**Product brief: floor-standing coolant distribution unit, liquid to air**

**Who needs it and why**
- Operators of small data rooms with liquid-cooled servers but no building chilled water.
- The unit pumps coolant to the racks, takes it back warm and gives the heat to the room air.

**Goals and targets**
- Reject 20 kW into room air at 35 °C. Coolant to the racks stays at 55 °C or less, also with one fan stopped.
- Deliver 30 l/min of 25% propylene glycol. The racks drop 2 bar at that flow.
- Keep full flow with any one pump out. A pump or fan can be changed while the racks run.
- Supply port never above 4 bar, even with the racks shut.
- Top up small coolant losses without a visit.
- Any leak in the unit raises an alarm.
- Loop pressure and temperatures can be read from the front aisle during a power cut.

**Limits**
- At most 3.0 m long, 0.75 m deep and 1.6 m high.
- At most 400 kg dry.
- Service aisle behind: 1 m. Nothing may swing beyond it.

**Must fit**
- Rack hoses with flat-face couplings to ISO 16028, size 25: plug on the supply hose, socket on the return hose.
- Racks and hoses hold 15 l.
- One 230 V, 50 Hz feed, 16 A.

**Safety**
- No 12 mm finger reaches a fan blade.
- Wetted parts pass a proof test at 1.5 times the highest working pressure.

**Duty and environment**
- Continuous running, indoors, 15 to 35 °C.

**Volume and maker**
- 100 a year.
- Made by a sheet-metal and pipework shop. Its press brake folds up to 2,500 mm, and there are no casting or moulding tools.

**Design reasoning**

## What 20 kW asks of liquid and air

- Liquid: 0.5 l/s × 4.0 kJ/(l·K) = 2.0 kW/K, so the coolant cools by 10 K.
- Air: I expect about 1.65 m³/s from one fan. The air then warms by 20 / (1.65 × 1.15) = 10.5 K.
- Hard case: one fan stopped, room at 35 °C.
- Pressure: 0.9 bar at the suction when hot, plus 2 bar across the racks, puts the supply at about 3 bar. I set the relief valve at 3.5 bar, so the proof test is at 5.25 bar.

## Where coil, pumps and fans go

| Choice | Taken | Loses, and why |
|---|---|---|
| Coil's place | Beside the pump cabinet, on one deck | Behind it: coil, dampers and fans are 413 mm deep, leaving 337 of 750 mm, and the 300 mm cabinet has its pipework in front. Above it: the pump legs' header tops out at 1,153 mm, leaving 447 mm under the limit for a 464 mm fan |
| Fans | Two of 400 mm, each behind a back-draught damper | One large fan: no cooling when it stops. Two without dampers: the running fan draws air back through the stopped one |
| Pumps | Two, each for the full flow | One and a shelf spare: the racks stop during the change |
| Coil circuit | Eight passes of eight tubes | Four of sixteen: half the speed, Reynolds number about 3,000 instead of 6,000, and poorer heat transfer |

Side by side, cabinet (975 mm), pipe gap (285) and radiator (1,230) make a deck of 2,490 mm. Its longest fold is 2,478 mm, inside the brake's 2,500.

## The coil

- 64 stock finned tubes, 12.7 × 0.7 mm, with 31.75 mm fins at 1.8 mm pitch. Fin area: 64 × 600 × 1,330 mm² = 51 m².
- Eight bores of 11.3 mm give 0.62 m/s at full flow. The coil drops about 0.08 bar.
- Tube ends are welded into 6.35 mm plates, and the channel headers close over them last.
- The header's flat wall spans 70 mm and is 5 mm thick. As a freely supported strip at 5.25 bar it sees 0.75 × 0.525 × 70² / 5² = 77 MPa, against a yield of about 205.

## Front manifolds that can be read and vented

Two 88.9 mm manifolds stand before the cabinet. The upper takes the racks' return to the coil; the lower is the common suction, so either pump can draw. Flow in them is 0.5 l/s / 5,400 mm² = 0.09 m/s, slow enough for air to rise to the vent.

Three risers join them and would short-circuit the coil if open. Each has a 2.5 mm orifice, which passes about 0.7 l/min at 0.08 bar: 7% of the flow for all three. That keeps the riser thermometers in moving liquid.

A pressure gauge and four thermometers, all mechanical, face the front. The upper manifold also has a domed spare branch.

## Pump legs that come apart

Each leg runs upward: elbow, bellows, ball valve, pump, check valve, filter, ball valve, supply header. With both valves shut, two swivel nuts run back 18 mm and the pump slides out through the rear door. The bellows gives the play. Its tie rods carry the thrust, 0.525 × 1,290 mm² = 0.68 kN at proof.

A bypass valve opens at 2.3 bar when the racks shut. The relief valve discharges into the make-up tank. The 5 l expansion vessel takes 5 × (1 − 1.5/1.9) = 1.05 l between 0.5 and 0.9 bar, about the growth of a 50 l loop. A fill pump draws from the 6 l tank and delivers through a motorised valve.

## A deck that catches drips

From a plain deck, a drip from the coil or the front pipes would run off, and the top-up would hide it until the tank was down to its level switch. So a 20 mm rim makes the deck a tray. An end tray carries it on to 2,640 mm, past the capped ports, which end at 2,621. Sealant closes the cabinet's foot, and thread lock the screw holes.

The deck has its own leak sensor. Its cord runs from below the rack couplings round the front pipes, along the coil and under the capped ports. The worst drip falls behind the fill set: on a level deck its puddle, about 3 mm deep, covers some 0.3 m² before it touches the cord. That is 0.9 l, against the 2.5 l that the tank can add.

## Pieces, materials and processes

At 100 a year everything is cut, folded, turned or welded from stock.

| Pieces | Material | Process | What it asks of the shape |
|---|---|---|---|
| Deck | S235, 3.04 mm | Laser, brake, weld, powder | Holes clear of bends |
| Cabinet, door, covers, shroud, the deck's rims and end tray | DC01, 1.52 mm | Same | Inside radius of one thickness |
| Face panel | 304, brushed, 1.52 mm | Laser | Flat |
| Guard | 5052-H32, 1.21 mm | Turret punch, powder | One slot, even webs |
| Manifolds, headers in the cabinet | 304 pipe | Saw, drill, TIG, powder outside | Square-cut branches in round holes |
| Bent pipes | 304 tube | Mandrel bender | Straights between bends; nuts on before the second collar |
| Nipples, collars, bosses | 304 bar | Lathe | Thread reliefs, flat seal faces |
| Union nuts | Brass C360 | Lathe | Brass does not gall on stainless threads |
| Coil plates and headers | 304 | Laser; saw and drill; TIG, passivate | One tube pattern for both ends |
| Fill stand, hood, tank | 304 | Laser and brake; tank shell sawn; weld, powder | Room for the torch |
| Gaskets | EPDM, 2 mm | Steel-rule die | Seat 1.6 mm deep: 20% squeeze |

The mass limit keeps the thin gauge. Doubling it on all the 1.52 mm steel sheet would add over 60 kg, and only 55 kg are in hand.

**Bought:** pumps, fans, dampers, finned tube, bellows, valves, filters, couplings, vessel, instruments, electrics and feet.

## Order of assembly

1. Weld the deck with its rims and end tray, and coat it; fit the feet.
2. Bolt on the cabinet with its drip tray, on a bead of sealant; fit the leak sensors and the face panel.
3. Join manifolds and risers aside, then lift them over the rim and push them on to the cabinet as one.
4. Fit standpipe, return header, supply header and pump legs.
5. Screw down the fill set before the radiator hides its screws.
6. Fit the radiator pipes; lift the radiator over the rim and slide it on to them.
7. Fit relief hose, dials, controls, door and wiring. Flush and proof-test.

## Check against the brief

| Target | Verdict |
|---|---|
| 20 kW, supply 55 °C or less, one fan out | To be tested: estimate 51 °C, perhaps 54 |
| 30 l/min at 2 bar, one pump | Met by rating: about 2.2 bar needed, 3 available |
| Pump or fan changed while running | Met: each pump leg has two valves, each fan a damper |
| Supply port 4 bar or less | Relief set at 3.5; its overshoot is to be tested |
| Automatic top-up | Met, but only about 2.5 l of the tank lies above the level switch's stop |
| Leak alarm | Not met everywhere: the cabinet's drip tray and the rimmed deck each have a sensor and cord, but a drip from the supply pipe's weld lands about 78 mm from the tray's open drain and 107 mm from the cord, so it can run off unseen. The drain needs a raised lip, higher than the cord |
| Readable without power | Met: five mechanical dials |
| Size | Met: 2,640 × 638 × 1,386 mm, over end tray, latch and gauge |
| 400 kg dry | Met by estimate: 345 kg |
| 1 m aisle | Met: the door swings 936 mm out |
| Rack couplings | Met: socket for supply, plug for return, so they can't be crossed |
| 16 A feed | Not shown yet: 2,850 W / 230 V = 12.4 A at a power factor of 1, so 16 A needs at least 0.78. Get the fans' and pumps' factors from their makers before release |
| 12 mm finger | Met: guard slots 6.5 mm wide, fan guard gaps 9 mm |
| Proof test | To be tested at 5.25 bar, with the relief valve's port plugged |
| Continuous running, 15 to 35 °C | Open: the sealed control box shares the cabinet with return pipes at up to 64 °C. Its inside temperature must be worked out against its devices' ratings |

**Weak spots:**
- The fan shroud is only 46 mm deep. That may cut one fan to about 1.35 m³/s, hence the 54 °C. Measure it on the first unit. Until then this stays open; if the supply passes 55 °C, the shroud must be made deeper.
- Two capped ports at the radiator's far end, with the end tray below them, add 150 mm of length.

design.py (build123d, millimetres) builds the pieces and their assembly, and ends with product, the parts list, where each made piece names the folder of its shop programs. Its other words: bodies: what moves as one, the first standing still; joins: how the copies of a body hold; joints: a tree, each at 0 in the pose drawn; stops: copies that meet at the end of a range; cables: drawn only; order: each copy with the way it comes from, and how far; show: about six seconds of the product at work; yearly: how many are made in a year; spec: the ratings, loads, sizes and flows of such a product. Part 1 of 4:

FILE: design.py
"""Floor-standing coolant distribution unit, liquid to air, 20 kW. The manifolds face +x, the deck runs along +y."""
from collections import defaultdict, namedtuple
from itertools import accumulate, pairwise
from math import cos, radians

from build123d import *
from build123d.topology.shape_core import SkipClean


X, Y, Z = Vector(1, 0, 0), Vector(0, 1, 0), Vector(0, 0, 1)
UP = (Align.CENTER, Align.CENTER, Align.MIN)

# Sheet gauges; every bend has an inside radius of one thickness
# The corners of deck, tray, door, control box, covers and shroud are welded shut and dressed; they are drawn with their gap
THIN, THICK, PLATE = 1.52, 3.04, 4.76
CORNER_GAP = 0.2
M6_CLEAR, M6_CLINCH, M10_CLEAR = 6.6, 8.7, 11
M6_FLOAT, M10_FLOAT = 9, 13  # what the pipework places can be set 1.5 each way
WASHERS = {"Toothed washer": (6.4, 11, 0.7), "Sealing washer": (6.4, 11, 1), "Large washer": (6.4, 18, 1.6),
           "Sole washer": (10.5, 20, 2)}
WELD_PLAY = 0.2

# Deck
DECK_W, DECK_L, DECK_H, DECK_Z = 610, 2490, 66, 125
FOOT_IN_X, FOOT_IN_Y, FOOT_THREAD, WELD_NUT_H = 47, 46, 16, 13
FOOT_Y = (FOOT_IN_Y, DECK_L / 2, DECK_L - FOOT_IN_Y)
MEMBER_W, MEMBER_H, MEMBER_WALL, MEMBER_L = 38.1, 50.8, 3, 596  # tube so deep that the feet's lock nuts lie below the skirt
MEMBER_Y = (*FOOT_Y, 520, 1640)  # one over each pair of feet, one under the pumps, one under the fill set
DECK_RIM_IN, RIM_H, RIM_Y, END_TRAY_Y = 6.5, 20, 2475, (2470, 2640)  # make the deck a tray, out to below the radiator's capped ports

# Cabinet
CAB_D, CAB_L, CAB_H = 300, 975, 1200
CAB_TOP, CAB_MID = DECK_Z + CAB_H, DECK_Z + CAB_H / 2
FACE_MARGIN, FACE_SCREW_Y, FACE_SCREW_Z = 38, 65, 30
CAB_RETURN, PAN_H, TRAY_PLAY, TOP_PANEL_Z, DOOR_LIP = 40, 20, 0.5, 1094, 15  # open back, roof and drip tray
UPRIGHT_X, UPRIGHT_W, UPRIGHT_D = 266, 380, 27  # carries pumps and control box
DOOR_Y, DOOR_Z, DOOR_D = (22, 942), (132, TOP_PANEL_Z - 4), 16  # service door to a rear aisle of 1 m
HINGE_Z, LATCH_Y, DOOR_GAP = (190, 1030), 65, 1
JAMB, JAMB_WALL = 25, 2  # square tube behind the hinges

# Flat-faced unions, ISO 228 G 1 1/2 and G 2 1/4; grip is the length of thread in the nut, and lip its bore, which floats on the collar
Union = namedtuple("Union", "name thread tube bore flange seat grip collar af lip")
SMALL = Union("", 47.8, 35, 32, 44.3, 41.5, 16, 32, 60, 37)
LARGE = Union("Large ", 65.71, 50.8, 44, 62.2, 59, 20, 36, 80, 52)
G_PITCH, RELIEF_W, RELIEF_DROP, FLANGE_T, LIP_T = 2.309, 5, 3.6, 5, 5
PANEL_HOLE = 51  # where a nipple passes the cabinet
GASKET_T, SEAT_DEPTH = 2, 1.6  # the faces meet at a squeeze of 20%
ORIFICE = 2.5  # holds the three risers to 7% of the flow
R_THREAD, R_PITCH, R_CORE, R_LENGTH = 20.96, 1.814, 18.65, 12  # ISO 7-1 R 1/2, sealed on the thread; drawn parallel and run home
BOSS_D, BOSS_L, SHORT_BOSS_L = 27.8, 42, 16

# Manifolds and pipes
PIPE_X, LOW_Z, HIGH_Z = 440, 260, 1191
MANIFOLD_D, MANIFOLD_WALL, MANIFOLD_Y, END_FACE_Y, END_NIPPLE_L = 88.9, 3, 107, 882, 35
RISER_Y, BRANCH_Y, STUB_Y = (294, 433, 536), 686, (135, 760)
BRANCH_D, BRANCH_OUT, BRANCH_L, BOSS_OUT = 44.8, 108, 73, 80  # OUT: from the pipe's axis to the face
STUB_OUT, STUB_L, WELD_NIPPLE_L = 98, 61, 88
VENT_Y, GAUGE_Y, HIGH_PLUG_Y, LOW_PLUG_Y, LOW_DIAL_Y = 353, 523, 200, 167, (188, 655)
TEE_D, TEE_L, TEE_SOCKET, TEE_BOSS_OUT, LONG_COLLAR = 52, 78, 6, 33, 38
TEE_Z = HIGH_Z - BRANCH_OUT - LONG_COLLAR + TEE_SOCKET - TEE_L / 2
BEND_R, LARGE_BEND_R, S_BEND_Y = 52.5, 58, 1019
SPARE_Z, SPARE_END_Y, DOME_L, DOME_HOLLOW = 979, 957, 24, 8
EXPANSION_X, EXPANSION_Y, EXPANSION_Z = 150, 1128, 490
PEDESTAL_Y, POST_W, POST_D, POST_WALL = (200, 650), 55, 20, 3
SOLE_L, SOLE_W, SOLE_T, SOLE_PITCH = 145, 35, 7.94, 110
POST_ENDS = (DECK_Z + SOLE_T - LOW_Z, -36)  # from the manifold's axis
DIAL_D, GAUGE_D, GAUGE_RISE = 78, 92, 69

# Pump legs and headers in the cabinet
HEADER_D, HEADER_WALL, HEADER_OVER = 60.3, 2.8, 40  # DN50 pipe
ELBOW_LEG, ELBOW_RISE, BELLOWS_L, VALVE_L, PUMP_L, CHECK_L, FILTER_L = 107, 70, 60, 105, 180, 70, 160
TIE_PITCH, TIE_ROD, LUG_L, LUG_W, LUG_T, BELLOWS_END = 90, 6, 110, 60, 6, 12  # the bellows' tie rods and their lugs
NUT_BACK = 18  # how far a swivel nut runs back on its neck
SET_IN = 20  # from a header's axis to the end of a branch
STUB_X = PIPE_X - STUB_OUT
LEG_X, RETURN_X = STUB_X - WELD_NIPPLE_L - ELBOW_LEG, STUB_X - WELD_NIPPLE_L - SET_IN
LEG_Z = LOW_Z + ELBOW_RISE + BELLOWS_L + SMALL.collar
PUMP_Z, PUMP_FOOT_Y = LEG_Z + VALVE_L + PUMP_L / 2, (165, 235)
LEG_TOP = LEG_Z + 2 * VALVE_L + PUMP_L + CHECK_L + FILTER_L
SUPPLY_Z = LEG_TOP + STUB_L + SET_IN
SUPPLY_Y, RETURN_Y, SUPPLY_END_Y, SUPPLY_OUT, SLANT = 430, 700, 870, 130, (Z - X).normalized()
SENSOR_Y, FLOW_Y, FLOW_BOSS_OUT = (350, 600), 830, 26  # the flow sensor has ten bores of straight pipe before it
BYPASS_Y, HEADER_VENT_Y, RELIEF_Y, HEADER_BOSS_OUT = (160, 290), 520, 835, 39
BYPASS_OUTLET, RELIEF_OUTLET = Vector(32, 0, HIGH_Z - SUPPLY_Z - HEADER_BOSS_OUT), Vector(32, 0, 30)  # from the valve's seat
HOSE, HOSE_R, HOSE_X, GROMMET_D = SMALL._replace(tube=19, bore=13), 64, 48, 28
PIPE_BRACKET_W, PIPE_BRACKET_FOOT, PIPE_BRACKET_HOLES = 50, 36, [Pos(22, s * 12) for s in (-1, 1)]

# Rack ports in the cabinet's far wall: self-sealing flat-face couplings to ISO 16028, size 25, in sockets of ISO 7-1 Rp 1
PORT_THREAD, PORT_CORE, PORT_DEPTH, PORT_SOCKET_L, PORT_BORE = 33.25, 30.16, 20, 28, 25
PORT_PITCH, PORT_T, PORT_HOLE, COUPLING_L = 80, 7.94, 52, (105, 80)
WALL_Y = CAB_L - THIN

# Fill set
FILL_X, FILL_Z, FILL_PORT_Z, FILL_DROP_Y, FILL_RUN_Z = 252, 826, 950, 1363, 590
WALL_FACE_Y = CAB_L + 18
STANDPIPE_Y, STANDPIPE_TOP, VESSEL_X, ARM_END_X = WALL_FACE_Y - WELD_NIPPLE_L - SET_IN, 1000, 95, 60
BOX_X, BOX_Y, BOX_Z, BOX_NECK = (190, 290), (1075, 1226), (790, 955), 18
BRACKET_Z, BRACKET_W = 918, 56
STAND_X, STAND_Y, STAND_Z, STAND_LIP = (100, 322), (1352, 1915), 262, 40
HOOD_X, HOOD_TOP, HOOD_POST, HOOD_ROOF = 191, 522, 45, 150
FILL_PUMP_Y, FILL_AXIS, FILL_INLET, FILL_OUTLET = 1590, 63, 70, 130
TANK, TANK_WALL, TANK_H, TANK_X = 160, 2, 250, 205  # make-up tank of 6 l
LEVEL_STEM = 150  # the switch stops the fill pump while its inlet is still well covered
TANK_Y = FILL_PUMP_Y + FILL_INLET + STUB_L - 4 + TANK / 2
TANK_OUTLET_AT, TANK_INLET_AT, TANK_COCK_AT = (FILL_X - TANK_X, -TANK / 2, FILL_AXIS), (-TANK / 2, 45, TANK_H - 35), (-TANK / 2, 0, 15)

# Radiator
RAD_D, RAD_Y, RAD_Z, COVER_D, RAD_PORT_Z = 134, (1260, 2490), (178, 1067), 90, 998
RAD_L, RAD_H = RAD_Y[1] - RAD_Y[0], RAD_Z[1] - RAD_Z[0]
RAD_MID = Vector(PIPE_X, sum(RAD_Y) / 2, sum(RAD_Z) / 2)
RAD_BACK, RAD_FRONT, OPEN_L = PIPE_X - RAD_D / 2, PIPE_X + RAD_D / 2, RAD_L - 2 * COVER_D
RING_D, RING_T, RING_PINS, RING_PIN = 100, 10, 82, 5
RAD_NIPPLE_OUT, FAR_NIPPLE_OUT, RAD_RELIEF = 31, 115, 4.15
RAD_THREAD_SHORT, SPIGOT_D, SPIGOT_PLAY = 4, 67, 0.4  # the nipples' spigots carry the core in the covers
BLEED_Z, DRAIN_Z, COCK_THREAD, COCK_PITCH, COCK_CORE = 924, 225, 13.16, 1.337, 11.5  # ISO 7-1 R 1/4
COCK_BOSS_D, COCK_BOSS_L = 19.8, 14
RAD_FOOT_L, RAD_FOOT_TOP, RAD_FOOT_W, RAD_FOOT_IN, RAD_FOOT_PITCH = 206, 124, 45, 67, 176
RAIL_H, RAIL_LAP, RAIL_SCREW_IN, RAIL_SCREW_PITCH = 30, 26, 15, 488
GUARD_T, SLOT, SLOT_PITCH, SLOT_COUNT, SLOT_BAND = 1.21, (16, 6.5), (20, 11), (51, 76), 4  # 47% open; square-ended slots
STRIP_H, TAB_H = 32, 66
STAY_W, STAY_LAP, SEAL_W = 28, 13, 15
PASSES, TUBE_PITCH, ROW_PITCH, TUBE_D, TUBE_WALL = 8, 35, 27, 12.7, 0.7  # eight tubes a pass, in three rows: 0.6 m/s
FIN_D, FIN_T, FIN_PITCH, FINNED_L = 31.75, 0.3, 1.8, 1080
PASS_H = 3 * TUBE_PITCH
CORE_H = PASSES * PASS_H
TANK_W, TANK_D, TANK_T, TANK_IN, TUBE_PLATE_T = 80, 40, 5, 16, 6.35  # channel of the coil's headers
TUBE_L = RAD_L - 2 * (TANK_IN + TANK_D) + 2
SHROUD_D, SHROUD_H, FAN_D, FAN_PCD, FAN_FLANGE = 46, 835, 404, 438, 464  # DIN 24154 flange, size 400
FAN_AT = ((1882, 808), (2162, 437))  # clear of the fill set
DAMPER_L, FLAP_X, FLAP_Z, FLAP_OPEN = 100, (4, 104, 204), 4, 80  # between shroud and fan

# Controls
CONTROL_Y, CONTROL_Z, CONTROL_W, CONTROL_H, CONTROL_D = sum(STUB_Y) / 2, 880, 320, 290, 85  # a sealed box
RIM_OUT, RIM_IN, LID_T, LID_GASKET_T = 22, 5, 2.28, 3
SPACER_D, LID_GAP = 10, 2  # the lid closes on spacers, and squeezes its foam by a third
DIN_Z, DIN_L = (CONTROL_Z + 65, CONTROL_Z - 65), 300  # IEC 60715 rail 35 x 7.5
ENTRY, ENTRY_X, ENTRY_PITCH = (100, 44), 233, (16, 20)  # cable entry plates
DIN_X, DIN_START = UPRIGHT_X - THIN, CONTROL_Y - 125
DEVICE_H, DEVICE_D, DEVICE_NOSE = 84, 52, 45  # DIN 43880 modular devices
DEVICES = {"Earth terminal": 8, "RCD": 36, "Breaker": 18, "Power supply": 54, "Controller": 108, "Terminal block": 140}
ROWS = (["Earth terminal", "RCD", *["Breaker"] * 6, "Power supply"], ["Terminal block", "Controller"])
ISOLATOR_W, ISOLATOR_H, ISOLATOR_D = 68, 100, 60


def facing(point, way, across=None):
    """A frame at point whose z axis looks along way."""
    return Plane(point, x_dir=across, z_dir=way).location


def way_of(frame):
    return frame.z_axis.direction


# Where the larger pieces have their origins
DECK = facing((DECK_W / 2, DECK_L / 2, DECK_Z), -Z, Y)
RIMS, END_TRAY = Pos(0, 0, DECK_Z), facing((DECK_W / 2, sum(END_TRAY_Y) / 2, DECK_Z), Z, Y)
CABINET = Pos(0, 0, DECK_Z)
TRAY, ROOF = facing((CAB_D / 2, CAB_L / 2, DECK_Z), Z, Y), facing((CAB_D / 2, CAB_L / 2, CAB_TOP), -Z, Y)
FACE = facing((CAB_D, CAB_L / 2, CAB_MID), X, Y)
UPRIGHT = facing((UPRIGHT_X, CONTROL_Y, CAB_MID), X, Y)
TOP_PANEL = facing((0, CAB_L / 2, (TOP_PANEL_Z + CAB_TOP) / 2), -X, Y)
DOOR = facing((-DOOR_D, sum(DOOR_Y) / 2, sum(DOOR_Z) / 2), X, Y)
CONTROL = facing((UPRIGHT_X, CONTROL_Y, CONTROL_Z), -X, Y)
CONTROL_RIM = CONTROL * Pos(0, 0, CONTROL_D)
CONTROL_LID = CONTROL_RIM * Pos(0, 0, THICK + LID_GAP)
LOW, HIGH = Pos(PIPE_X, 0, LOW_Z), Pos(PIPE_X, 0, HIGH_Z)
SUPPLY, RETURN = Pos(LEG_X, 0, SUPPLY_Z), Pos(RETURN_X, 0, HIGH_Z)
STANDPIPE = Pos(FILL_X, STANDPIPE_Y, EXPANSION_Z)
STAND = Pos(0, STAND_Y[0], DECK_Z)
SOCKET = STAND * facing((HOOD_X + 15, -THICK, 110), -Y)
FILL_PUMP, FILL_VALVE = Pos(FILL_X, FILL_PUMP_Y, STAND_Z + FILL_AXIS), Pos(FILL_X, BOX_Y[0], FILL_Z)
COVERS = facing((PIPE_X, RAD_Y[0], RAD_MID.Z), Y, Z), facing((PIPE_X, RAD_Y[1], RAD_MID.Z), -Y, Z)
RAILS = facing((PIPE_X, RAD_MID.Y, RAD_Z[1] - THIN), -Z, X), facing((PIPE_X, RAD_MID.Y, RAD_Z[0] + THIN), Z, X)
SHROUD = facing((RAD_BACK + THIN - SHROUD_D, RAD_MID.Y, RAD_MID.Z), X, Y)
DAMPERS = [facing((SHROUD.position.X, y, z), -X, Y) for y, z in FAN_AT]
FANS = [damper * Pos(0, 0, DAMPER_L) for damper in DAMPERS]
# Both pumps deliver upward: the second has its motor and foot set half a turn on the housing, which is drawn alike at both ends
PUMPS = Pos(LEG_X, STUB_Y[0], PUMP_Z), Pos(LEG_X, STUB_Y[1], PUMP_Z) * Rot(180, 0, 0)
HINGE_AXIS = (-DOOR_D / 2, DOOR_Y[1] + DOOR_D / 2)
LATCH = facing((THIN - DOOR_D, LATCH_Y, sum(DOOR_Z) / 2), X, Y)
SCREEN, ISOLATOR = facing((178, CAB_L, 1062), Y, X), facing((222, CAB_L, 1230), Y, Z)  # on the far wall, reached from the front aisle
SUPPLY_CORNER, RETURN_CORNER = Vector(LEG_X, SUPPLY_Y, SUPPLY_Z) + SLANT * SUPPLY_OUT, Vector(LEG_X, RETURN_Y, HIGH_Z)
PORTS = [facing((corner.X, WALL_Y, corner.Z), Y, Z) for corner in (SUPPLY_CORNER, RETURN_CORNER)]
FLOW_SENSOR = facing((SUPPLY_CORNER.X, FLOW_Y, SUPPLY_CORNER.Z), X + Z) * Pos(0, 0, FLOW_BOSS_OUT)
RELIEF = facing((LEG_X + HEADER_BOSS_OUT, RELIEF_Y, SUPPLY_Z), X, -Z)
TANK_AT = Pos(TANK_X, TANK_Y, STAND_Z)
TANK_INLET = TANK_AT * facing(TANK_INLET_AT, -X, -Z) * Pos(0, 0, SHORT_BOSS_L - 2 * TANK_WALL)
TANK_COCK = TANK_AT * facing(TANK_COCK_AT, -X) * Pos(0, 0, COCK_BOSS_L - 2 * TANK_WALL)
TRAY_DRAIN = facing((70, 440, DECK_Z + THIN - SHORT_BOSS_L), -Z, -Y)  # its hose leaves along the skirt
# A pipe bracket's origin is under its foot, and its pipe passes along x
HEADER_BRACKETS = [facing((UPRIGHT_X, CONTROL_Y - s * 155, SUPPLY_Z), -X, Y * s) for s in (1, -1)]
STANDPIPE_BRACKETS = [facing((FILL_X, WALL_Y, z), -Y, Z) for z in (600, 868)]
HEADER_REACH, STANDPIPE_REACH = UPRIGHT_X - LEG_X, WALL_Y - STANDPIPE_Y

# Screw seats: each frame lies under a head and looks out along its axis
FACE_SCREWS = [facing((CAB_D + THIN, CAB_L / 2 + i * (CAB_L / 2 - FACE_SCREW_Y), CAB_MID + j * (CAB_H / 2 - FACE_SCREW_Z)), X)
               for i in (-1, 0, 1) for j in (-1, 0, 1) if i or j]
TRAY_SCREWS = [TRAY * p * Pos(0, 0, THIN) for pitch in (820, 560) for p in GridLocations(pitch, CAB_D - 36, 2, 2)]
PANEL_SCREWS = [TOP_PANEL * p * Pos(0, 0, THIN) for p in GridLocations(CAB_L - 56, 150, 2, 2)]
PORT_SCREWS = [port * Pos(s * PORT_PITCH / 2, 0, THIN) for port in PORTS for s in (-1, 1)]
HEADER_SCREWS = [bracket * p * Pos(0, 0, THICK) for bracket in HEADER_BRACKETS for p in PIPE_BRACKET_HOLES]
STANDPIPE_SCREWS = [bracket * p * facing((0, 0, -THIN), -Z) for bracket in STANDPIPE_BRACKETS for p in PIPE_BRACKET_HOLES]
SOLE_SCREWS = [Pos(PIPE_X + s * SOLE_PITCH / 2, y, DECK_Z + SOLE_T) for y in PEDESTAL_Y for s in (-1, 1)]
RAD_FEET = Pos(PIPE_X, RAD_Y[0] + RAD_FOOT_IN, DECK_Z), Pos(PIPE_X, RAD_Y[1] - RAD_FOOT_IN, DECK_Z) * Rot(0, 0, 180)
RAD_FOOT_SCREWS = [foot * Pos(s * RAD_FOOT_PITCH / 2, 5, THICK) for foot in RAD_FEET for s in (-1, 1)]
STAND_SCREWS = [Pos(x, y, DECK_Z + THICK) for x in (STAND_X[0] - 25, STAND_X[1] + 25) for y in (STAND_Y[0] + 80, STAND_Y[1] - 40)]
FILL_PUMP_SCREWS = [facing((FILL_X, FILL_PUMP_Y - y, STAND_Z - THICK), -Z) for y in (70, 150)]
RAIL_SCREW_Z = (RAD_Z[1] - RAIL_SCREW_IN, RAD_Z[0] + RAIL_SCREW_IN)
GUARD_SCREWS = [facing((RAD_FRONT + GUARD_T, RAD_MID.Y + i * RAIL_SCREW_PITCH, z), X) for z in RAIL_SCREW_Z for i in (-1, 0, 1)]
SHROUD_SCREWS = [facing((RAD_BACK, RAD_MID.Y + i * RAIL_SCREW_PITCH, z), -X) for z in RAIL_SCREW_Z for i in (-1, 0, 1)]
COVER_SCREWS = [facing((RAD_BACK, RAD_MID.Y + s * (OPEN_L + RAIL_LAP) / 2, z), -X) for z in RAIL_SCREW_Z for s in (-1, 1)]
FAN_SCREWS = [fan * p * Pos(0, 0, 2) for fan in FANS for p in PolarLocations(FAN_PCD / 2, 4, 45)]
DAMPER_SCREWS = [damper * p * Pos(0, 0, 2) for damper in DAMPERS for p in PolarLocations(FAN_PCD / 2, 4, 22.5)]
BRACKET_SCREWS = [facing((FILL_X, BOX_Y[1] + THIN, BRACKET_Z), Y), facing((RAD_BACK - THIN, RAD_Y[0] + COVER_D - 15, BRACKET_Z), -X)]
PUMP_SCREWS = [pump * facing((UPRIGHT_X - LEG_X - 5, y, z), -X) for pump in PUMPS for y, z in zip(PUMP_FOOT_Y, (-75, 75))]
DIN_SCREWS = [facing((DIN_X - 1, CONTROL_Y + s * (DIN_L / 2 - 12), z), -X) for z in DIN_Z for s in (-1, 1)]
LID_SCREWS = [CONTROL_LID * Pos(i * (CONTROL_W / 2 + 12), j * (CONTROL_H / 2 + 12), LID_T) for i in (-1, 0, 1) for j in (-1, 0, 1) if i or j]
LATCH_SCREWS = [LATCH * facing((0, s * 25, -THIN), -Z) for s in (-1, 1)]
SCREEN_SCREWS = [SCREEN * facing((s * 75, 0, -THIN), -Z) for s in (-1, 1)]
ISOLATOR_SCREWS = [ISOLATOR * facing((s * 32, 0, -THIN), -Z) for s in (-1, 1)]
LEAK_SENSOR = Pos(200, 160, DECK_Z + THIN)
DECK_SENSOR = Pos(120, 1060, DECK_Z)  # below the rack couplings
UPRIGHT_STUD, DOOR_STUD = facing((UPRIGHT_X + THIN, CONTROL_Y, 420), -X), facing((-DOOR_D, 922, 540), X)  # earth studs
SHROUD_STUD, DECK_STUD = SHROUD * facing((80, -360, THIN), -Z), Pos(200, 1970, DECK_Z - THICK)
STAND_STUD = facing((STAND_X[0] + THICK, STAND_Y[1] - 100, 200), -X)
MAINS_GLAND = ISOLATOR * facing((ISOLATOR_H / 2, 0, ISOLATOR_D / 2), X)
ENTRIES = (facing((ENTRY_X, CONTROL_Y, CONTROL_Z - CONTROL_H / 2), -Z, Y),
           facing((ENTRY_X, DIN_START + 58, CONTROL_Z + CONTROL_H / 2), Z, Y), facing((80, CAB_L, 190), Y, X))
GROMMET = facing((RELIEF.position.X + RELIEF_OUTLET.Z, CAB_L, 190), Y)
WALL_PORTS = [facing((x, WALL_FACE_Y, z), Y, X) for x, z in ((EXPANSION_X, EXPANSION_Z), (FILL_X, FILL_Z), (FILL_X, FILL_PORT_Z))]

COCKS = [facing((PIPE_X + way.X * (TANK_W / 2 - TANK_T + COCK_BOSS_L), RAD_Y[0] + TANK_IN + TANK_D / 2, z), way)
         for way, z in ((X, BLEED_Z), (-X, DRAIN_Z))]
HEADER_COCKS = [(COVERS[0] * Pos(0, 0, TANK_IN)).inverse() * cock for cock in COCKS]

# Holes in the manifolds and headers: (station along the pipe, side, diameter)
BRANCH_HOLE, STUB_HOLE, BOSS_HOLE = BRANCH_D + WELD_PLAY, 35.32, BOSS_D + WELD_PLAY  # stock drills: 45, 1 25/64 in and 28
STUB_HOLES = [(y, -X, STUB_HOLE) for y in STUB_Y]
LOW_HOLES = ([(y, Z, BRANCH_HOLE) for y in (*RISER_Y, BRANCH_Y)] + STUB_HOLES
             + [(LOW_PLUG_Y, Z, BOSS_HOLE)] + [(y, X, BOSS_HOLE) for y in LOW_DIAL_Y])

HIGH_HOLES = ([(y, -Z, BRANCH_HOLE) for y in (*RISER_Y, BRANCH_Y)] + STUB_HOLES
              + [(HIGH_PLUG_Y, -Z, BOSS_HOLE), (VENT_Y, Z, BOSS_HOLE), (GAUGE_Y, Z, BOSS_HOLE)])
SUPPLY_HOLES = ([(y, -Z, STUB_HOLE) for y in STUB_Y] + [(SUPPLY_Y, SLANT, STUB_HOLE), (SENSOR_Y[0], -X, BOSS_HOLE)]
                + [(BYPASS_Y[0], Z, BOSS_HOLE), (HEADER_VENT_Y, Z, BOSS_HOLE), (RELIEF_Y, X, BOSS_HOLE)])
RETURN_HOLES = [(y, X, STUB_HOLE) for y in STUB_Y] + [(RETURN_Y, -X, STUB_HOLE), (SENSOR_Y[1], -X, BOSS_HOLE), (BYPASS_Y[1], -X, BOSS_HOLE)]
STANDPIPE_HOLES = [(z - EXPANSION_Z, Y, STUB_HOLE) for z in (FILL_Z, FILL_PORT_Z)]
ARM_HOLES = [(EXPANSION_X - FILL_X, Y, STUB_HOLE), (VESSEL_X - FILL_X, Z, BOSS_HOLE)]
MANIFOLD_ENDS = (MANIFOLD_Y, END_FACE_Y - END_NIPPLE_L)
SUPPLY_ENDS, RETURN_ENDS = ((STUB_Y[0] - HEADER_OVER, y) for y in (SUPPLY_END_Y, STUB_Y[1] + HEADER_OVER))

# Corners of the bent pipes, from one collar to the other; collars are tacked in a jig of the skid, with their unions made up
RAD_FACE_Y = RAD_Y[0] - RAD_NIPPLE_OUT
S_BEND = [(PIPE_X, END_FACE_Y + LARGE.collar, HIGH_Z), (PIPE_X, S_BEND_Y, HIGH_Z), (PIPE_X, S_BEND_Y, RAD_PORT_Z),
          (PIPE_X, RAD_FACE_Y - LARGE.collar, RAD_PORT_Z)]
SPARE = [(PIPE_X, BRANCH_Y, HIGH_Z - BRANCH_OUT - SMALL.collar), (PIPE_X, BRANCH_Y, SPARE_Z), (PIPE_X, SPARE_END_Y - DOME_L, SPARE_Z)]
EXPANSION = [(PIPE_X, BRANCH_Y, LOW_Z + BRANCH_OUT + SMALL.collar), (PIPE_X, BRANCH_Y, EXPANSION_Z), (PIPE_X, EXPANSION_Y, EXPANSION_Z),
             (EXPANSION_X, EXPANSION_Y, EXPANSION_Z), (EXPANSION_X, WALL_FACE_Y + SMALL.collar, EXPANSION_Z)]
FILL_PIPE = [(FILL_X, BOX_Y[1] + BOX_NECK + SMALL.collar, FILL_Z), (FILL_X, FILL_DROP_Y, FILL_Z), (FILL_X, FILL_DROP_Y, FILL_RUN_Z),
             (FILL_X, FILL_PUMP_Y, FILL_RUN_Z), (FILL_X, FILL_PUMP_Y, STAND_Z + FILL_AXIS + FILL_OUTLET + SMALL.collar)]
ELBOW = [(0, 0, 0), (-ELBOW_LEG, 0, 0), (-ELBOW_LEG, 0, ELBOW_RISE)]
SUPPLY_PIPE = [SUPPLY_CORNER + SLANT * (SET_IN - SUPPLY_OUT), SUPPLY_CORNER, PORTS[0].position - Y * PORT_SOCKET_L]
RETURN_PIPE = [(RETURN_X - SET_IN, RETURN_Y, HIGH_Z), RETURN_CORNER, PORTS[1].position - Y * PORT_SOCKET_L]
HOSE_ENDS = RELIEF * Pos(RELIEF_OUTLET), TANK_INLET * Pos(RELIEF_OUTLET)
HOSE_Z, HOSE_END = DECK_Z + HOSE.tube / 2, HOSE_ENDS[1].position
RELIEF_HOSE = [HOSE_ENDS[0].position, GROMMET.position + Y * (RELIEF_Y - CAB_L), GROMMET.position + Y * 70, (HOSE_X, 1220, HOSE_Z),
               (HOSE_X, HOSE_END.Y, HOSE_Z), HOSE_END - Z * 100, HOSE_END]
RISER_Z = LOW_Z + BRANCH_OUT + SMALL.collar
RISER_L = HIGH_Z - BRANCH_OUT - SMALL.collar - RISER_Z
SHORT_RISER_L, OUTLET_L = TEE_Z - TEE_L / 2 + TEE_SOCKET - RISER_Z, RAD_FACE_Y - END_FACE_Y - 2 * LARGE.collar


# Features

def outline(plane, points, radius=0):
    with BuildSketch(plane) as sketch:
        Polygon(*points, align=None)
        if radius:
            fillet(sketch.vertices(), radius)
    return sketch.sketch


def half_section(*points):
    """The section of a turned piece, from (diameter, z)."""
    return outline(Plane.XZ, [(d / 2, z) for d, z in points])


def folded(plane, points, t):
    """The section of a bent sheet; the metal lies to the left of the points."""
    points = [Vector(p) for p in points]
    lefts = [Z.cross(b - a).normalized() for a, b in pairwise(points)]
    behind = [p + (a + b) * t / (1 + a.dot(b)) for p, a, b in zip(points, lefts[:1] + lefts, lefts + lefts[-1:])]
    with BuildSketch(plane) as sketch:
        Polygon(*points, *behind[::-1], align=None)
        for p, q, (a, b) in zip(points[1:], behind[1:], pairwise(lefts)):
            outer, inner = (p, q) if a.cross(b).Z > 0 else (q, p)
            fillet(sketch.vertices().sort_by_distance(outer)[0], 2 * t)
            fillet(sketch.vertices().sort_by_distance(inner)[0], t)
    return sketch.sketch


def channel(plane, width, height, length, t, lip=0):
    """A folded channel on z = 0, with lips turned outward if asked."""
    side = [(width / 2, 0), (width / 2, height - t), (width / 2 + lip, height - t)] if lip else [(width / 2, 0), (width / 2, height)]
    extrude(folded(plane, [(-x, z) for x, z in side[::-1]] + side, t), length / 2, both=True)


def pan(length, width, height, t, lip=0, closed=True):
    """A sheet with four flanges; those along its length lap the others at the corners."""
    channel(Plane.YZ, width, height, length - 4 * t, t, lip)
    channel(Plane.XZ, length, height, width - 4 * t, t)
    if closed:
        with Locations((0, 0, 2 * t)):
            with GridLocations(0, width - t, 1, 2):
                Box(length, t, height - (4 if lip else 2) * t, align=UP)
            with GridLocations(length - t, 0, 2, 1):
                Box(t, width - 2 * (t + CORNER_GAP), height - 2 * t, align=UP)


def holes(seats, d, origin=Location(), reach=14):
    with Locations(*[origin.inverse() * seat for seat in seats]):
        Cylinder(d / 2, 2 * reach, mode=Mode.SUBTRACT)


def window(frame, width, height, radius, origin=Location()):
    with BuildSketch(Plane(origin.inverse() * frame)) as sketch:
        RectangleRounded(width, height, radius)
    return sketch.sketch


def cut_windows(frames, width, height, radius, origin=Location()):
    for frame in frames:
        extrude(window(frame, width, height, radius, origin), 8, both=True, mode=Mode.SUBTRACT)


def hex_prism(af, z, height, mode=Mode.ADD):
    with BuildSketch(Plane.XY.offset(z)) as hexagon:
        RegularPolygon(af / 2, 6, major_radius=False)
    extrude(hexagon.sketch, height, mode=mode)


def rod(d, start, end, mode=Mode.ADD):
    start, end = Vector(start), Vector(end)
    with Locations(facing(start, end - start)):
        Cylinder(d / 2, (end - start).length, align=UP, mode=mode)


def block(xs, ys, zs, mode=Mode.ADD):
    with Locations(tuple(sum(span) / 2 for span in (xs, ys, zs))):
        Box(*(abs(b - a) for a, b in (xs, ys, zs)), mode=mode)


def turned(*points):
    with BuildPart() as piece:
        revolve(half_section(*points), Axis.Z)
    return piece.part


def male_end(u, length=None, relief=RELIEF_W):
    """The thread of a union's male half, from its seal face at z = 0 down to the end of the relief."""
    z = -(length or u.grip + 1)
    return [(u.bore, 0), (u.thread - 3, 0), (u.thread, -1.5), (u.thread, z), (u.thread - RELIEF_DROP, z), (u.thread - RELIEF_DROP, z - relief)]


def collar_end(u):
    return [(u.seat, SEAT_DEPTH), (u.seat, 0), (u.flange, 0), (u.flange, FLANGE_T), (u.tube, FLANGE_T)]


# Deck

def make_deck():
    with BuildPart() as deck:
        pan(DECK_L, DECK_W, DECK_H, THICK)
        holes(TRAY_SCREWS + RAD_FOOT_SCREWS + STAND_SCREWS, M6_CLINCH, DECK)
        holes(SOLE_SCREWS, M10_CLEAR, DECK)
        holes([DECK_STUD], 6, DECK)
        holes([TRAY_DRAIN], BOSS_D + 6, DECK, 20)
    return deck.part


def make_cross_member():
    with BuildPart() as member:
        with BuildSketch(Plane.YZ):
            RectangleRounded(MEMBER_W, MEMBER_H, 2 * MEMBER_WALL)
            RectangleRounded(MEMBER_W - 2 * MEMBER_WALL, MEMBER_H - 2 * MEMBER_WALL, MEMBER_WALL, mode=Mode.SUBTRACT)
        extrude(amount=MEMBER_L / 2, both=True)
        holes([Pos(s * (DECK_W / 2 - FOOT_IN_X), 0, -MEMBER_H / 2) for s in (-1, 1)], FOOT_THREAD + 1)
    return member.part


def make_front_rim():  # from the cabinet's front round to the end tray
    with BuildPart() as rim:
        side = DECK_W - DECK_RIM_IN
        line = [(CAB_D + TRAY_PLAY, DECK_RIM_IN), (side, DECK_RIM_IN), (side, RIM_Y - CORNER_GAP)]
        extrude(folded(Plane.XY, line, THIN), RIM_H, Z)
    return rim.part


def make_back_rim():  # from the cabinet's far wall to the end tray
    with BuildPart() as rim:
        block((DECK_RIM_IN, DECK_RIM_IN + THIN), (CAB_L + TRAY_PLAY, RIM_Y - CORNER_GAP), (0, RIM_H))
    return rim.part


def make_end_tray():  # laps the deck's end, and is open toward it
    length = END_TRAY_Y[1] - END_TRAY_Y[0]
    with BuildPart() as tray:
        pan(length, DECK_W - 2 * DECK_RIM_IN, RIM_H, THIN)
        block((-length, RIM_Y - END_TRAY_Y[0] - length / 2), (-DECK_W / 2, DECK_W / 2), (-1, RIM_H + 1), Mode.SUBTRACT)
    return tray.part


# Cabinet

def make_cabinet():
    with BuildPart() as shell:
        wrap = [(0, CAB_RETURN), (0, 0), (CAB_D, 0), (CAB_D, CAB_L), (0, CAB_L), (0, CAB_L - CAB_RETURN)]
        extrude(folded(Plane.XY, wrap, THIN), CAB_H, Z)
        cut_windows([FACE], CAB_L - 2 * (FACE_SCREW_Y + 20), CAB_H - 2 * (FACE_SCREW_Z + 25), 10, CABINET)
        holes(FACE_SCREWS + PANEL_SCREWS, M6_CLINCH, CABINET)
        holes(WALL_PORTS, PANEL_HOLE, CABINET, 25)
        holes(PORTS, PORT_HOLE, CABINET)
        holes(PORT_SCREWS + STANDPIPE_SCREWS, M6_FLOAT, CABINET)
        holes(SCREEN_SCREWS + ISOLATOR_SCREWS, M6_CLEAR, CABINET)
        holes([SCREEN, ISOLATOR], 18, CABINET)
        holes([GROMMET], GROMMET_D, CABINET)
        cut_windows(ENTRIES[2:], *ENTRY, 4, CABINET)  # cables to the fans and the fill set
    return shell.part


def make_roof():
    with BuildPart() as roof:
        pan(CAB_L - 2 * THIN, CAB_D - 2 * THIN, PAN_H, THIN, closed=False)
    return roof.part


def make_drip_tray():  # the cabinet's floor, seal-welded into the shell
    with BuildPart() as tray:
        pan(CAB_L - 2 * (THIN + TRAY_PLAY), CAB_D - 2 * (THIN + TRAY_PLAY), PAN_H, THIN)
        holes(TRAY_SCREWS, M6_CLEAR, TRAY)
        holes([TRAY_DRAIN], BOSS_HOLE, TRAY, 20)
    return tray.part


def make_upright():
    with BuildPart() as upright:
        channel(Plane.XZ, UPRIGHT_W, UPRIGHT_D, CAB_H - 2 * THIN, THIN)
        holes(PUMP_SCREWS + DIN_SCREWS + HEADER_SCREWS, M6_CLINCH, UPRIGHT)
        holes([UPRIGHT_STUD], 6, UPRIGHT)
    return upright.part


def make_jamb():
    with BuildPart() as jamb:
        with BuildSketch():
            RectangleRounded(JAMB, JAMB, 2 * JAMB_WALL)
            RectangleRounded(JAMB - 2 * JAMB_WALL, JAMB - 2 * JAMB_WALL, JAMB_WALL, mode=Mode.SUBTRACT)
        extrude(amount=DOOR_Z[1] - DECK_Z - PAN_H)
    return jamb.part


def make_face_panel():
    with BuildPart() as panel:
        with BuildSketch():
            RectangleRounded(CAB_L - 2 * FACE_MARGIN, CAB_H - 4, 2)
        extrude(amount=THIN)
        holes(FACE_SCREWS, M6_CLEAR, FACE)
        holes([facing((CAB_D, y, z), X) for y in STUB_Y for z in (LOW_Z, HIGH_Z)], PANEL_HOLE, FACE)
    return panel.part


def make_top_panel():  # its lip sheds drips, and keeps the shut door on its pins
    edge = (CAB_TOP - TOP_PANEL_Z) / 2
    with BuildPart() as panel:
        extrude(folded(Plane.YZ, [(-edge, 0), (edge, 0), (edge, DOOR_LIP)], THIN), CAB_L / 2 - 17, both=True)
        holes(PANEL_SCREWS, M6_CLEAR, TOP_PANEL)
    return panel.part


def make_door():
    with BuildPart() as door:
        pan(DOOR_Y[1] - DOOR_Y[0], DOOR_Z[1] - DOOR_Z[0], DOOR_D - DOOR_GAP, THIN)
        holes(LATCH_SCREWS, M6_CLEAR, DOOR)
        holes([LATCH], 18, DOOR)
        holes([DOOR_STUD], 6, DOOR)
        with BuildSketch():  # vents, low and high
            with GridLocations(0, 780, 1, 2), GridLocations(130, 14, 4, 3):
                SlotOverall(110, 5)
        extrude(amount=THIN, mode=Mode.SUBTRACT)
    return door.part


def make_control_box():
    with BuildPart() as box:
        pan(CONTROL_W, CONTROL_H, CONTROL_D, THIN)
        holes(DIN_SCREWS, M6_CLEAR, CONTROL)
        cut_windows(ENTRIES[:2], *ENTRY, 4, CONTROL)
    return box.part


def make_control_lid(t=LID_T, screw=M6_CLEAR, frame=False):
    with BuildPart() as lid:
        with BuildSketch():
            RectangleRounded(CONTROL_W + 2 * RIM_OUT, CONTROL_H + 2 * RIM_OUT, 6)
            if frame:
                RectangleRounded(CONTROL_W - 2 * RIM_IN, CONTROL_H - 2 * RIM_IN, 3, mode=Mode.SUBTRACT)
        extrude(amount=t)
        holes(LID_SCREWS, screw, CONTROL_LID)
    return lid.part


def make_control_rim():  # welded all round on the box's edge
    return make_control_lid(THICK, M6_CLINCH, frame=True)


def make_lid_gasket():  # its holes grip the spacers
    return make_control_lid(LID_GASKET_T, SPACER_D - 0.4, frame=True)


# Unions: all pieces of one union share its frame, with the seal face on z = 0 and the male half below

def make_union_nut(u=SMALL):
    top, corner = FLANGE_T + LIP_T, u.af / cos(radians(30))
    with BuildPart() as nut:
        revolve(half_section((u.thread, -u.grip), (u.af - 1, -u.grip), (corner + 1, 3.5 - u.grip), (corner + 1, top - 7.5), (u.af - 1, top - 4),
                             (u.af - 8, top - 4), (u.af - 8, top - 1), (u.af - 10, top), (u.lip, top), (u.lip, FLANGE_T),
                             (u.thread + 0.6, FLANGE_T), (u.thread + 0.6, 0), (u.thread, 0)), Axis.Z)
        hex_prism(u.af, -u.grip, u.grip + top, Mode.INTERSECT)
    return nut.part


def make_collar(u=SMALL, length=None):
    length = length or u.collar
    return turned(*collar_end(u), (u.tube, length), (u.bore, length), (u.bore, SEAT_DEPTH))


def make_stub_collar():
    return make_collar(SMALL, STUB_L)


def make_long_collar():  # lets the nut run clear above a gauge tee
    return make_collar(SMALL, LONG_COLLAR)

def make_orifice_collar():
    u = SMALL
    return turned(*collar_end(u), (u.tube, u.collar), (u.bore, u.collar), (u.bore, FLANGE_T), (ORIFICE, FLANGE_T), (ORIFICE, SEAT_DEPTH))


def make_blank(u=SMALL):
    return turned(*collar_end(u), (u.tube, 12), (u.tube - 8, 16), (0, 16), (0, SEAT_DEPTH))


def gasket_sizes(u):
    return u.seat - 0.5, u.bore + 1


def make_gasket(u=SMALL):
    outside, inside = gasket_sizes(u)
    with BuildPart() as gasket:
        with BuildSketch():
            Circle(outside / 2)
            Circle(inside / 2, mode=Mode.SUBTRACT)
        extrude(amount=GASKET_T)
    return gasket.part


def make_branch_nipple():
    return turned(*male_end(SMALL), (52, -22), (52, -38), (BRANCH_D, -45), (BRANCH_D, -BRANCH_L), (SMALL.bore, -BRANCH_L))


def make_weld_nipple():
    u = SMALL
    return turned(*male_end(u), (u.thread, -22), (u.thread, -45), (u.tube, -54), (u.tube, -WELD_NIPPLE_L), (u.bore, -WELD_NIPPLE_L))


def make_end_nipple():
    spigot = MANIFOLD_D - 2 * MANIFOLD_WALL - 0.6
    return turned(*male_end(LARGE), (MANIFOLD_D - 4, -26), (MANIFOLD_D, -28), (MANIFOLD_D, -END_NIPPLE_L), (spigot, -END_NIPPLE_L),
                  (spigot, -END_NIPPLE_L - 3), (LARGE.bore, -END_NIPPLE_L - 3))


def make_radiator_nipple(out=RAD_NIPPLE_OUT):
    """Its spigot lies in the radiator's cover, which its shoulder and a ring clamp."""
    length = out - RAD_THREAD_SHORT
    return turned(*male_end(LARGE, length, RAD_RELIEF), (SPIGOT_D, -length - RAD_RELIEF), (SPIGOT_D, -out - THIN), (74, -out - THIN),
                  (74, -out - TANK_IN), (LARGE.bore, -out - TANK_IN))


def make_far_nipple():
    return make_radiator_nipple(FAR_NIPPLE_OUT)

def make_port_ring():
    with BuildPart() as ring:
        revolve(half_section((LARGE.thread, 0), (RING_D, 0), (RING_D, RING_T - 3), (RING_D - 6, RING_T), (LARGE.thread, RING_T)), Axis.Z)
        holes(PolarLocations(RING_PINS / 2, 2, 90), RING_PIN)  # for a pin spanner
    return ring.part


def make_boss(length=BOSS_L):
    """Its face is on z = 0."""
    core = [(R_CORE, -length), (R_CORE, -SHORT_BOSS_L)] if length > SHORT_BOSS_L else []
    return turned((R_THREAD, 0), (BOSS_D - 1, 0), (BOSS_D, -0.5), (BOSS_D, -length), *core, (R_THREAD, -SHORT_BOSS_L))


def make_short_boss():
    return make_boss(SHORT_BOSS_L)


def make_cock_boss():
    return turned((COCK_THREAD, 0), (COCK_BOSS_D - 1, 0), (COCK_BOSS_D, -0.5), (COCK_BOSS_D, -COCK_BOSS_L), (COCK_THREAD, -COCK_BOSS_L))


def make_gauge_tee():
    socket, z = SMALL.tube + WELD_PLAY, TEE_L / 2
    end = [(SMALL.bore, z - TEE_SOCKET), (socket, z - TEE_SOCKET), (socket, z), (42, z), (44, z - 1), (44, z - 13), (TEE_D, z - 16)]
    with BuildPart() as tee:
        revolve(half_section(*end, *[(d, -z) for d, z in end[::-1]]), Axis.Z)
        rod(BOSS_HOLE, (0, 0, 0), X * TEE_D, Mode.SUBTRACT)
    return tee.part


def make_dome():
    with BuildPart() as dome:
        Cylinder(SMALL.tube / 2, DOME_L, align=UP)
        fillet(dome.edges().sort_by(Axis.Z)[-1], 14)
        Cylinder(SMALL.bore / 2, DOME_HOLLOW, align=UP, mode=Mode.SUBTRACT)
    return dome.part


def make_port_socket():
    return turned((PORT_THREAD, 0), (BRANCH_D - 1, 0), (BRANCH_D, -0.5), (BRANCH_D, -PORT_SOCKET_L), (PORT_CORE, -PORT_SOCKET_L),
                  (PORT_CORE, -PORT_DEPTH), (PORT_THREAD, -PORT_DEPTH))


# Pipework

def drilled_pipe(d, wall, axis, ends, branches, mitre=None):
    with BuildPart() as pipe:
        rod(d, axis * ends[0], axis * ends[1])
        rod(d - 2 * wall, axis * ends[0], axis * ends[1], Mode.SUBTRACT)
        for station, side, size in branches:
            rod(size, axis * station, axis * station + side * d, Mode.SUBTRACT)
        if mitre:
            split(bisect_by=Plane((0, 0, 0), z_dir=mitre))
    return pipe.part


def make_lower_manifold():
    return drilled_pipe(MANIFOLD_D, MANIFOLD_WALL, Y, MANIFOLD_ENDS, LOW_HOLES)


def make_upper_manifold():
    return drilled_pipe(MANIFOLD_D, MANIFOLD_WALL, Y, MANIFOLD_ENDS, HIGH_HOLES)


def make_supply_header():
    return drilled_pipe(HEADER_D, HEADER_WALL, Y, SUPPLY_ENDS, SUPPLY_HOLES)


def make_return_header():
    return drilled_pipe(HEADER_D, HEADER_WALL, Y, RETURN_ENDS, RETURN_HOLES)


def make_standpipe():
    return drilled_pipe(HEADER_D, HEADER_WALL, Z, (-HEADER_D, STANDPIPE_TOP - EXPANSION_Z), STANDPIPE_HOLES, X + Z)


def make_vessel_arm():
    return drilled_pipe(HEADER_D, HEADER_WALL, X, (ARM_END_X - FILL_X, HEADER_D), ARM_HOLES, -X - Z)


def make_cap(d=MANIFOLD_D):
    with BuildPart() as cap:
        Cylinder(d / 2, PLATE, align=UP)
    return cap.part


def make_vent_cap():
    with BuildPart() as cap:
        add(make_cap(HEADER_D))
        holes([Location()], BOSS_HOLE)
    return cap.part


def make_straight_pipe(length, u=SMALL):
    return drilled_pipe(u.tube, (u.tube - u.bore) / 2, Z, (0, length), [])


def make_bent_pipe(corners, u=SMALL, radius=BEND_R):
    """Its origin is its first end."""
    points = [Vector(p) - corners[0] for p in corners]
    with BuildPart() as pipe:
        with BuildLine() as path:
            FilletPolyline(*points, radius=radius)
        with BuildSketch(Plane(points[0], z_dir=points[1])):
            Circle(u.tube / 2)
            Circle(u.bore / 2, mode=Mode.SUBTRACT)
        sweep(path=path.wire())
    return pipe.part


def make_supply_pipe():
    with BuildPart() as pipe:
        add(make_bent_pipe(SUPPLY_PIPE))
        holes([FLOW_SENSOR], BOSS_HOLE, Pos(SUPPLY_PIPE[0]), FLOW_BOSS_OUT)
    return pipe.part


def make_pipe_bracket(reach=HEADER_REACH, screw=M6_FLOAT):  # its saddle is welded to a DN50 pipe
    with BuildPart() as bracket:
        extrude(folded(Plane.XZ, [(0, reach - 20), (0, 0), (PIPE_BRACKET_FOOT, 0)], THICK), PIPE_BRACKET_W / 2, both=True)
        rod(HEADER_D, (-1, 0, reach), (THICK + 1, 0, reach), Mode.SUBTRACT)
        holes(PIPE_BRACKET_HOLES, screw)
    return bracket.part


def make_standpipe_bracket():
    return make_pipe_bracket(STANDPIPE_REACH, 8)


def make_post():
    """Its origin is on the manifold's axis."""
    with BuildPart() as post:
        with BuildSketch(Plane.XY.offset(POST_ENDS[0])):
            RectangleRounded(POST_W, POST_D, POST_WALL + 1)
            RectangleRounded(POST_W - 2 * POST_WALL, POST_D - 2 * POST_WALL, 1, mode=Mode.SUBTRACT)
        extrude(amount=POST_ENDS[1] - POST_ENDS[0])
        rod(MANIFOLD_D, -Y * POST_D, Y * POST_D, Mode.SUBTRACT)
    return post.part


def make_sole_plate():
    with BuildPart() as sole:
        with BuildSketch():
            RectangleRounded(SOLE_L, SOLE_W, 5)
            with GridLocations(SOLE_PITCH, 0, 2, 1):
                Circle(M10_FLOAT / 2, mode=Mode.SUBTRACT)
            Circle(4, mode=Mode.SUBTRACT)  # vents the post
        extrude(amount=SOLE_T)
    return sole.part


def make_port_plate(tapped=True):  # takes a hose's pull into the cabinet's wall
    with BuildPart() as plate:
        with BuildSketch():
            RectangleRounded(PORT_PITCH + 24, 62, 6)
            Circle(BRANCH_HOLE / 2, mode=Mode.SUBTRACT)
        extrude(amount=PORT_T)
        if tapped:
            holes(GridLocations(PORT_PITCH, 0, 2, 1), 6)
    return plate.part


# Fill set

def make_stand():
    height = STAND_Z - DECK_Z
    left, right = STAND_X
    with BuildPart() as stand:
        hat = [(right + STAND_LIP, THICK), (right, THICK), (right, height), (left, height), (left, THICK), (left - STAND_LIP, THICK)]
        extrude(folded(Plane.XZ, hat, THICK), STAND_Y[1] - STAND_Y[0], Y)
        block((right - THICK, right + STAND_LIP), (0, 30), (0, 2 * THICK), Mode.SUBTRACT)  # lets the radiator slide off its unions
        holes(STAND_SCREWS + FILL_PUMP_SCREWS, M6_FLOAT, STAND)
        holes([STAND_STUD], 6, STAND)
        # A hand hole for the pump's screws
        cut_windows([facing((left, FILL_PUMP_Y - 110, DECK_Z + height / 2), -X, Y)], 170, 80, 10, STAND)
    return stand.part


def make_hood():
    """Closes the stand's end, and keeps drips off the fill pump's motor."""
    (left, right), top, shelf = STAND_X, HOOD_TOP - DECK_Z, STAND_Z - DECK_Z
    post = right - HOOD_POST
    with BuildPart() as hood:
        extrude(folded(Plane.YZ.offset(HOOD_X), [(HOOD_ROOF, top), (-THICK, top), (-THICK, top - 100)], THICK), right - HOOD_X, X)
        extrude(outline(Plane.XZ, [(left, 0), (right, 0), (right, top - 100), (post, top - 100), (post, shelf), (left, shelf)]), THICK, -Y)
        cut_windows([facing(((HOOD_X + post) / 2, 0, 55), Y, X)], post - HOOD_X, 60, 4)
        holes([SOCKET], 20.4, STAND)
    return hood.part


def make_hood_side():  # braces the hood's post and carries its roof
    height = HOOD_TOP - THICK - STAND_Z
    with BuildPart() as side:
        extrude(outline(Plane.XY, [(0, 0), (HOOD_ROOF, 0), (HOOD_ROOF, height), (THICK + 1, height), (0, height - THICK - 1)]), THICK, Z)
    return side.part


def make_tank_shell():
    with BuildPart() as shell:
        with BuildSketch():
            RectangleRounded(TANK, TANK, 2 * TANK_WALL)
            RectangleRounded(TANK - 2 * TANK_WALL, TANK - 2 * TANK_WALL, TANK_WALL, mode=Mode.SUBTRACT)
        extrude(amount=TANK_H)
        holes([facing(TANK_OUTLET_AT, Y)], STUB_HOLE)
        holes([TANK_INLET], BOSS_HOLE, TANK_AT, 20)
        holes([TANK_COCK], COCK_BOSS_D + WELD_PLAY, TANK_AT, 20)
    return shell.part


FILLER_AT, LEVEL_AT = (-50, -50), (20, -20)  # on the tank's lid, out of the fan's blast


def make_tank_lid():
    with BuildPart() as lid:
        with BuildSketch():
            RectangleRounded(TANK, TANK, 2 * TANK_WALL)
        extrude(amount=THICK)
        holes([Pos(FILLER_AT)], STUB_HOLE)
        holes([Pos(LEVEL_AT)], BOSS_HOLE)
    return lid.part


BRACKET = Pos(FILL_X, BOX_Y[1], BRACKET_Z)


def make_valve_bracket():
    x, y = RAD_BACK - FILL_X, RAD_Y[0] + COVER_D - BOX_Y[1]
    with BuildPart() as bracket:
        extrude(folded(Plane.XY, [(-15, 0), (32, 0), (x, y - 35), (x, y - 2)], THIN), BRACKET_W / 2, both=True)
        holes(BRACKET_SCREWS, M6_FLOAT, BRACKET, 4)
    return bracket.part


# Radiator

PASS_TUBES = [(i * TUBE_PITCH, s * ROW_PITCH) for i in (-1, 0, 1) for s in (-1, 1)] + [(s * TUBE_PITCH / 2, 0) for s in (-1, 1)]
TUBES = [((i + 0.5 - PASSES / 2) * PASS_H + up, across) for i in range(PASSES) for up, across in PASS_TUBES]
RAD_PORTS = (LOW_Z - RAD_MID.Z, RAD_PORT_Z - RAD_MID.Z)


def make_coil_header(near=True):
    """Its back is on z = 0 and its length along x, as on the cover."""
    w, inner = TANK_W / 2, TANK_W / 2 - TANK_T
    with BuildPart() as header:
        section = [(-w, 0), (w, 0), (w, TANK_D), (inner, TANK_D), (inner, TANK_T), (-inner, TANK_T), (-inner, TANK_D), (-w, TANK_D)]
        extrude(outline(Plane.YZ, section), CORE_H / 2, both=True)
        holes([Pos(x, 0, 0) for x in RAD_PORTS], LARGE.bore)
        if near:
            holes(HEADER_COCKS, COCK_BOSS_D + WELD_PLAY, reach=20)
    return header.part


def make_tube_plate():
    with BuildPart() as plate:
        with BuildSketch():
            Rectangle(CORE_H, TANK_W)
            with Locations(*TUBES):
                Circle((TUBE_D + WELD_PLAY) / 2, mode=Mode.SUBTRACT)
        extrude(amount=TUBE_PLATE_T)
    return plate.part


def make_header_plate():  # closes a header's end, or parts the passes; these vent and drain by its play
    with BuildPart() as plate:
        Box(TANK_W - 2 * TANK_T - WELD_PLAY, TANK_D - TANK_T, PLATE, align=UP)
    return plate.part


def make_cover(near=True):
    origin = COVERS[0 if near else 1]
    with BuildPart() as cover:
        pan(RAD_H, RAD_D, COVER_D, THIN)
        holes([Pos(RAD_PORTS[0], 0, 0)], SPIGOT_D + SPIGOT_PLAY)
        with BuildSketch(), Locations((RAD_PORTS[1], 0)):
            SlotOverall(SPIGOT_D + 3, SPIGOT_D + SPIGOT_PLAY)
        extrude(amount=THIN, mode=Mode.SUBTRACT)
        holes(COVER_SCREWS, M6_CLEAR, origin)
        if near:
            holes([cock * Pos(0, 0, 17) for cock in COCKS], 20, origin)
            holes(BRACKET_SCREWS[1:], M6_CLINCH, origin)
    return cover.part


def make_rail():
    with BuildPart() as rail:
        channel(Plane.XZ, RAD_D - 2 * THIN, RAIL_H, OPEN_L + 2 * RAIL_LAP, THIN)
        for s in (-1, 1):  # the front flange ends with the guard, so that the ends slip into the covers
            block((RAD_D / 2 - 4 * THIN, RAD_D / 2), (s * GUARD_L / 2, s * RAD_L / 2), (0, RAIL_H), Mode.SUBTRACT)
        holes(GUARD_SCREWS + SHROUD_SCREWS + COVER_SCREWS, M6_CLINCH, RAILS[0])
    return rail.part
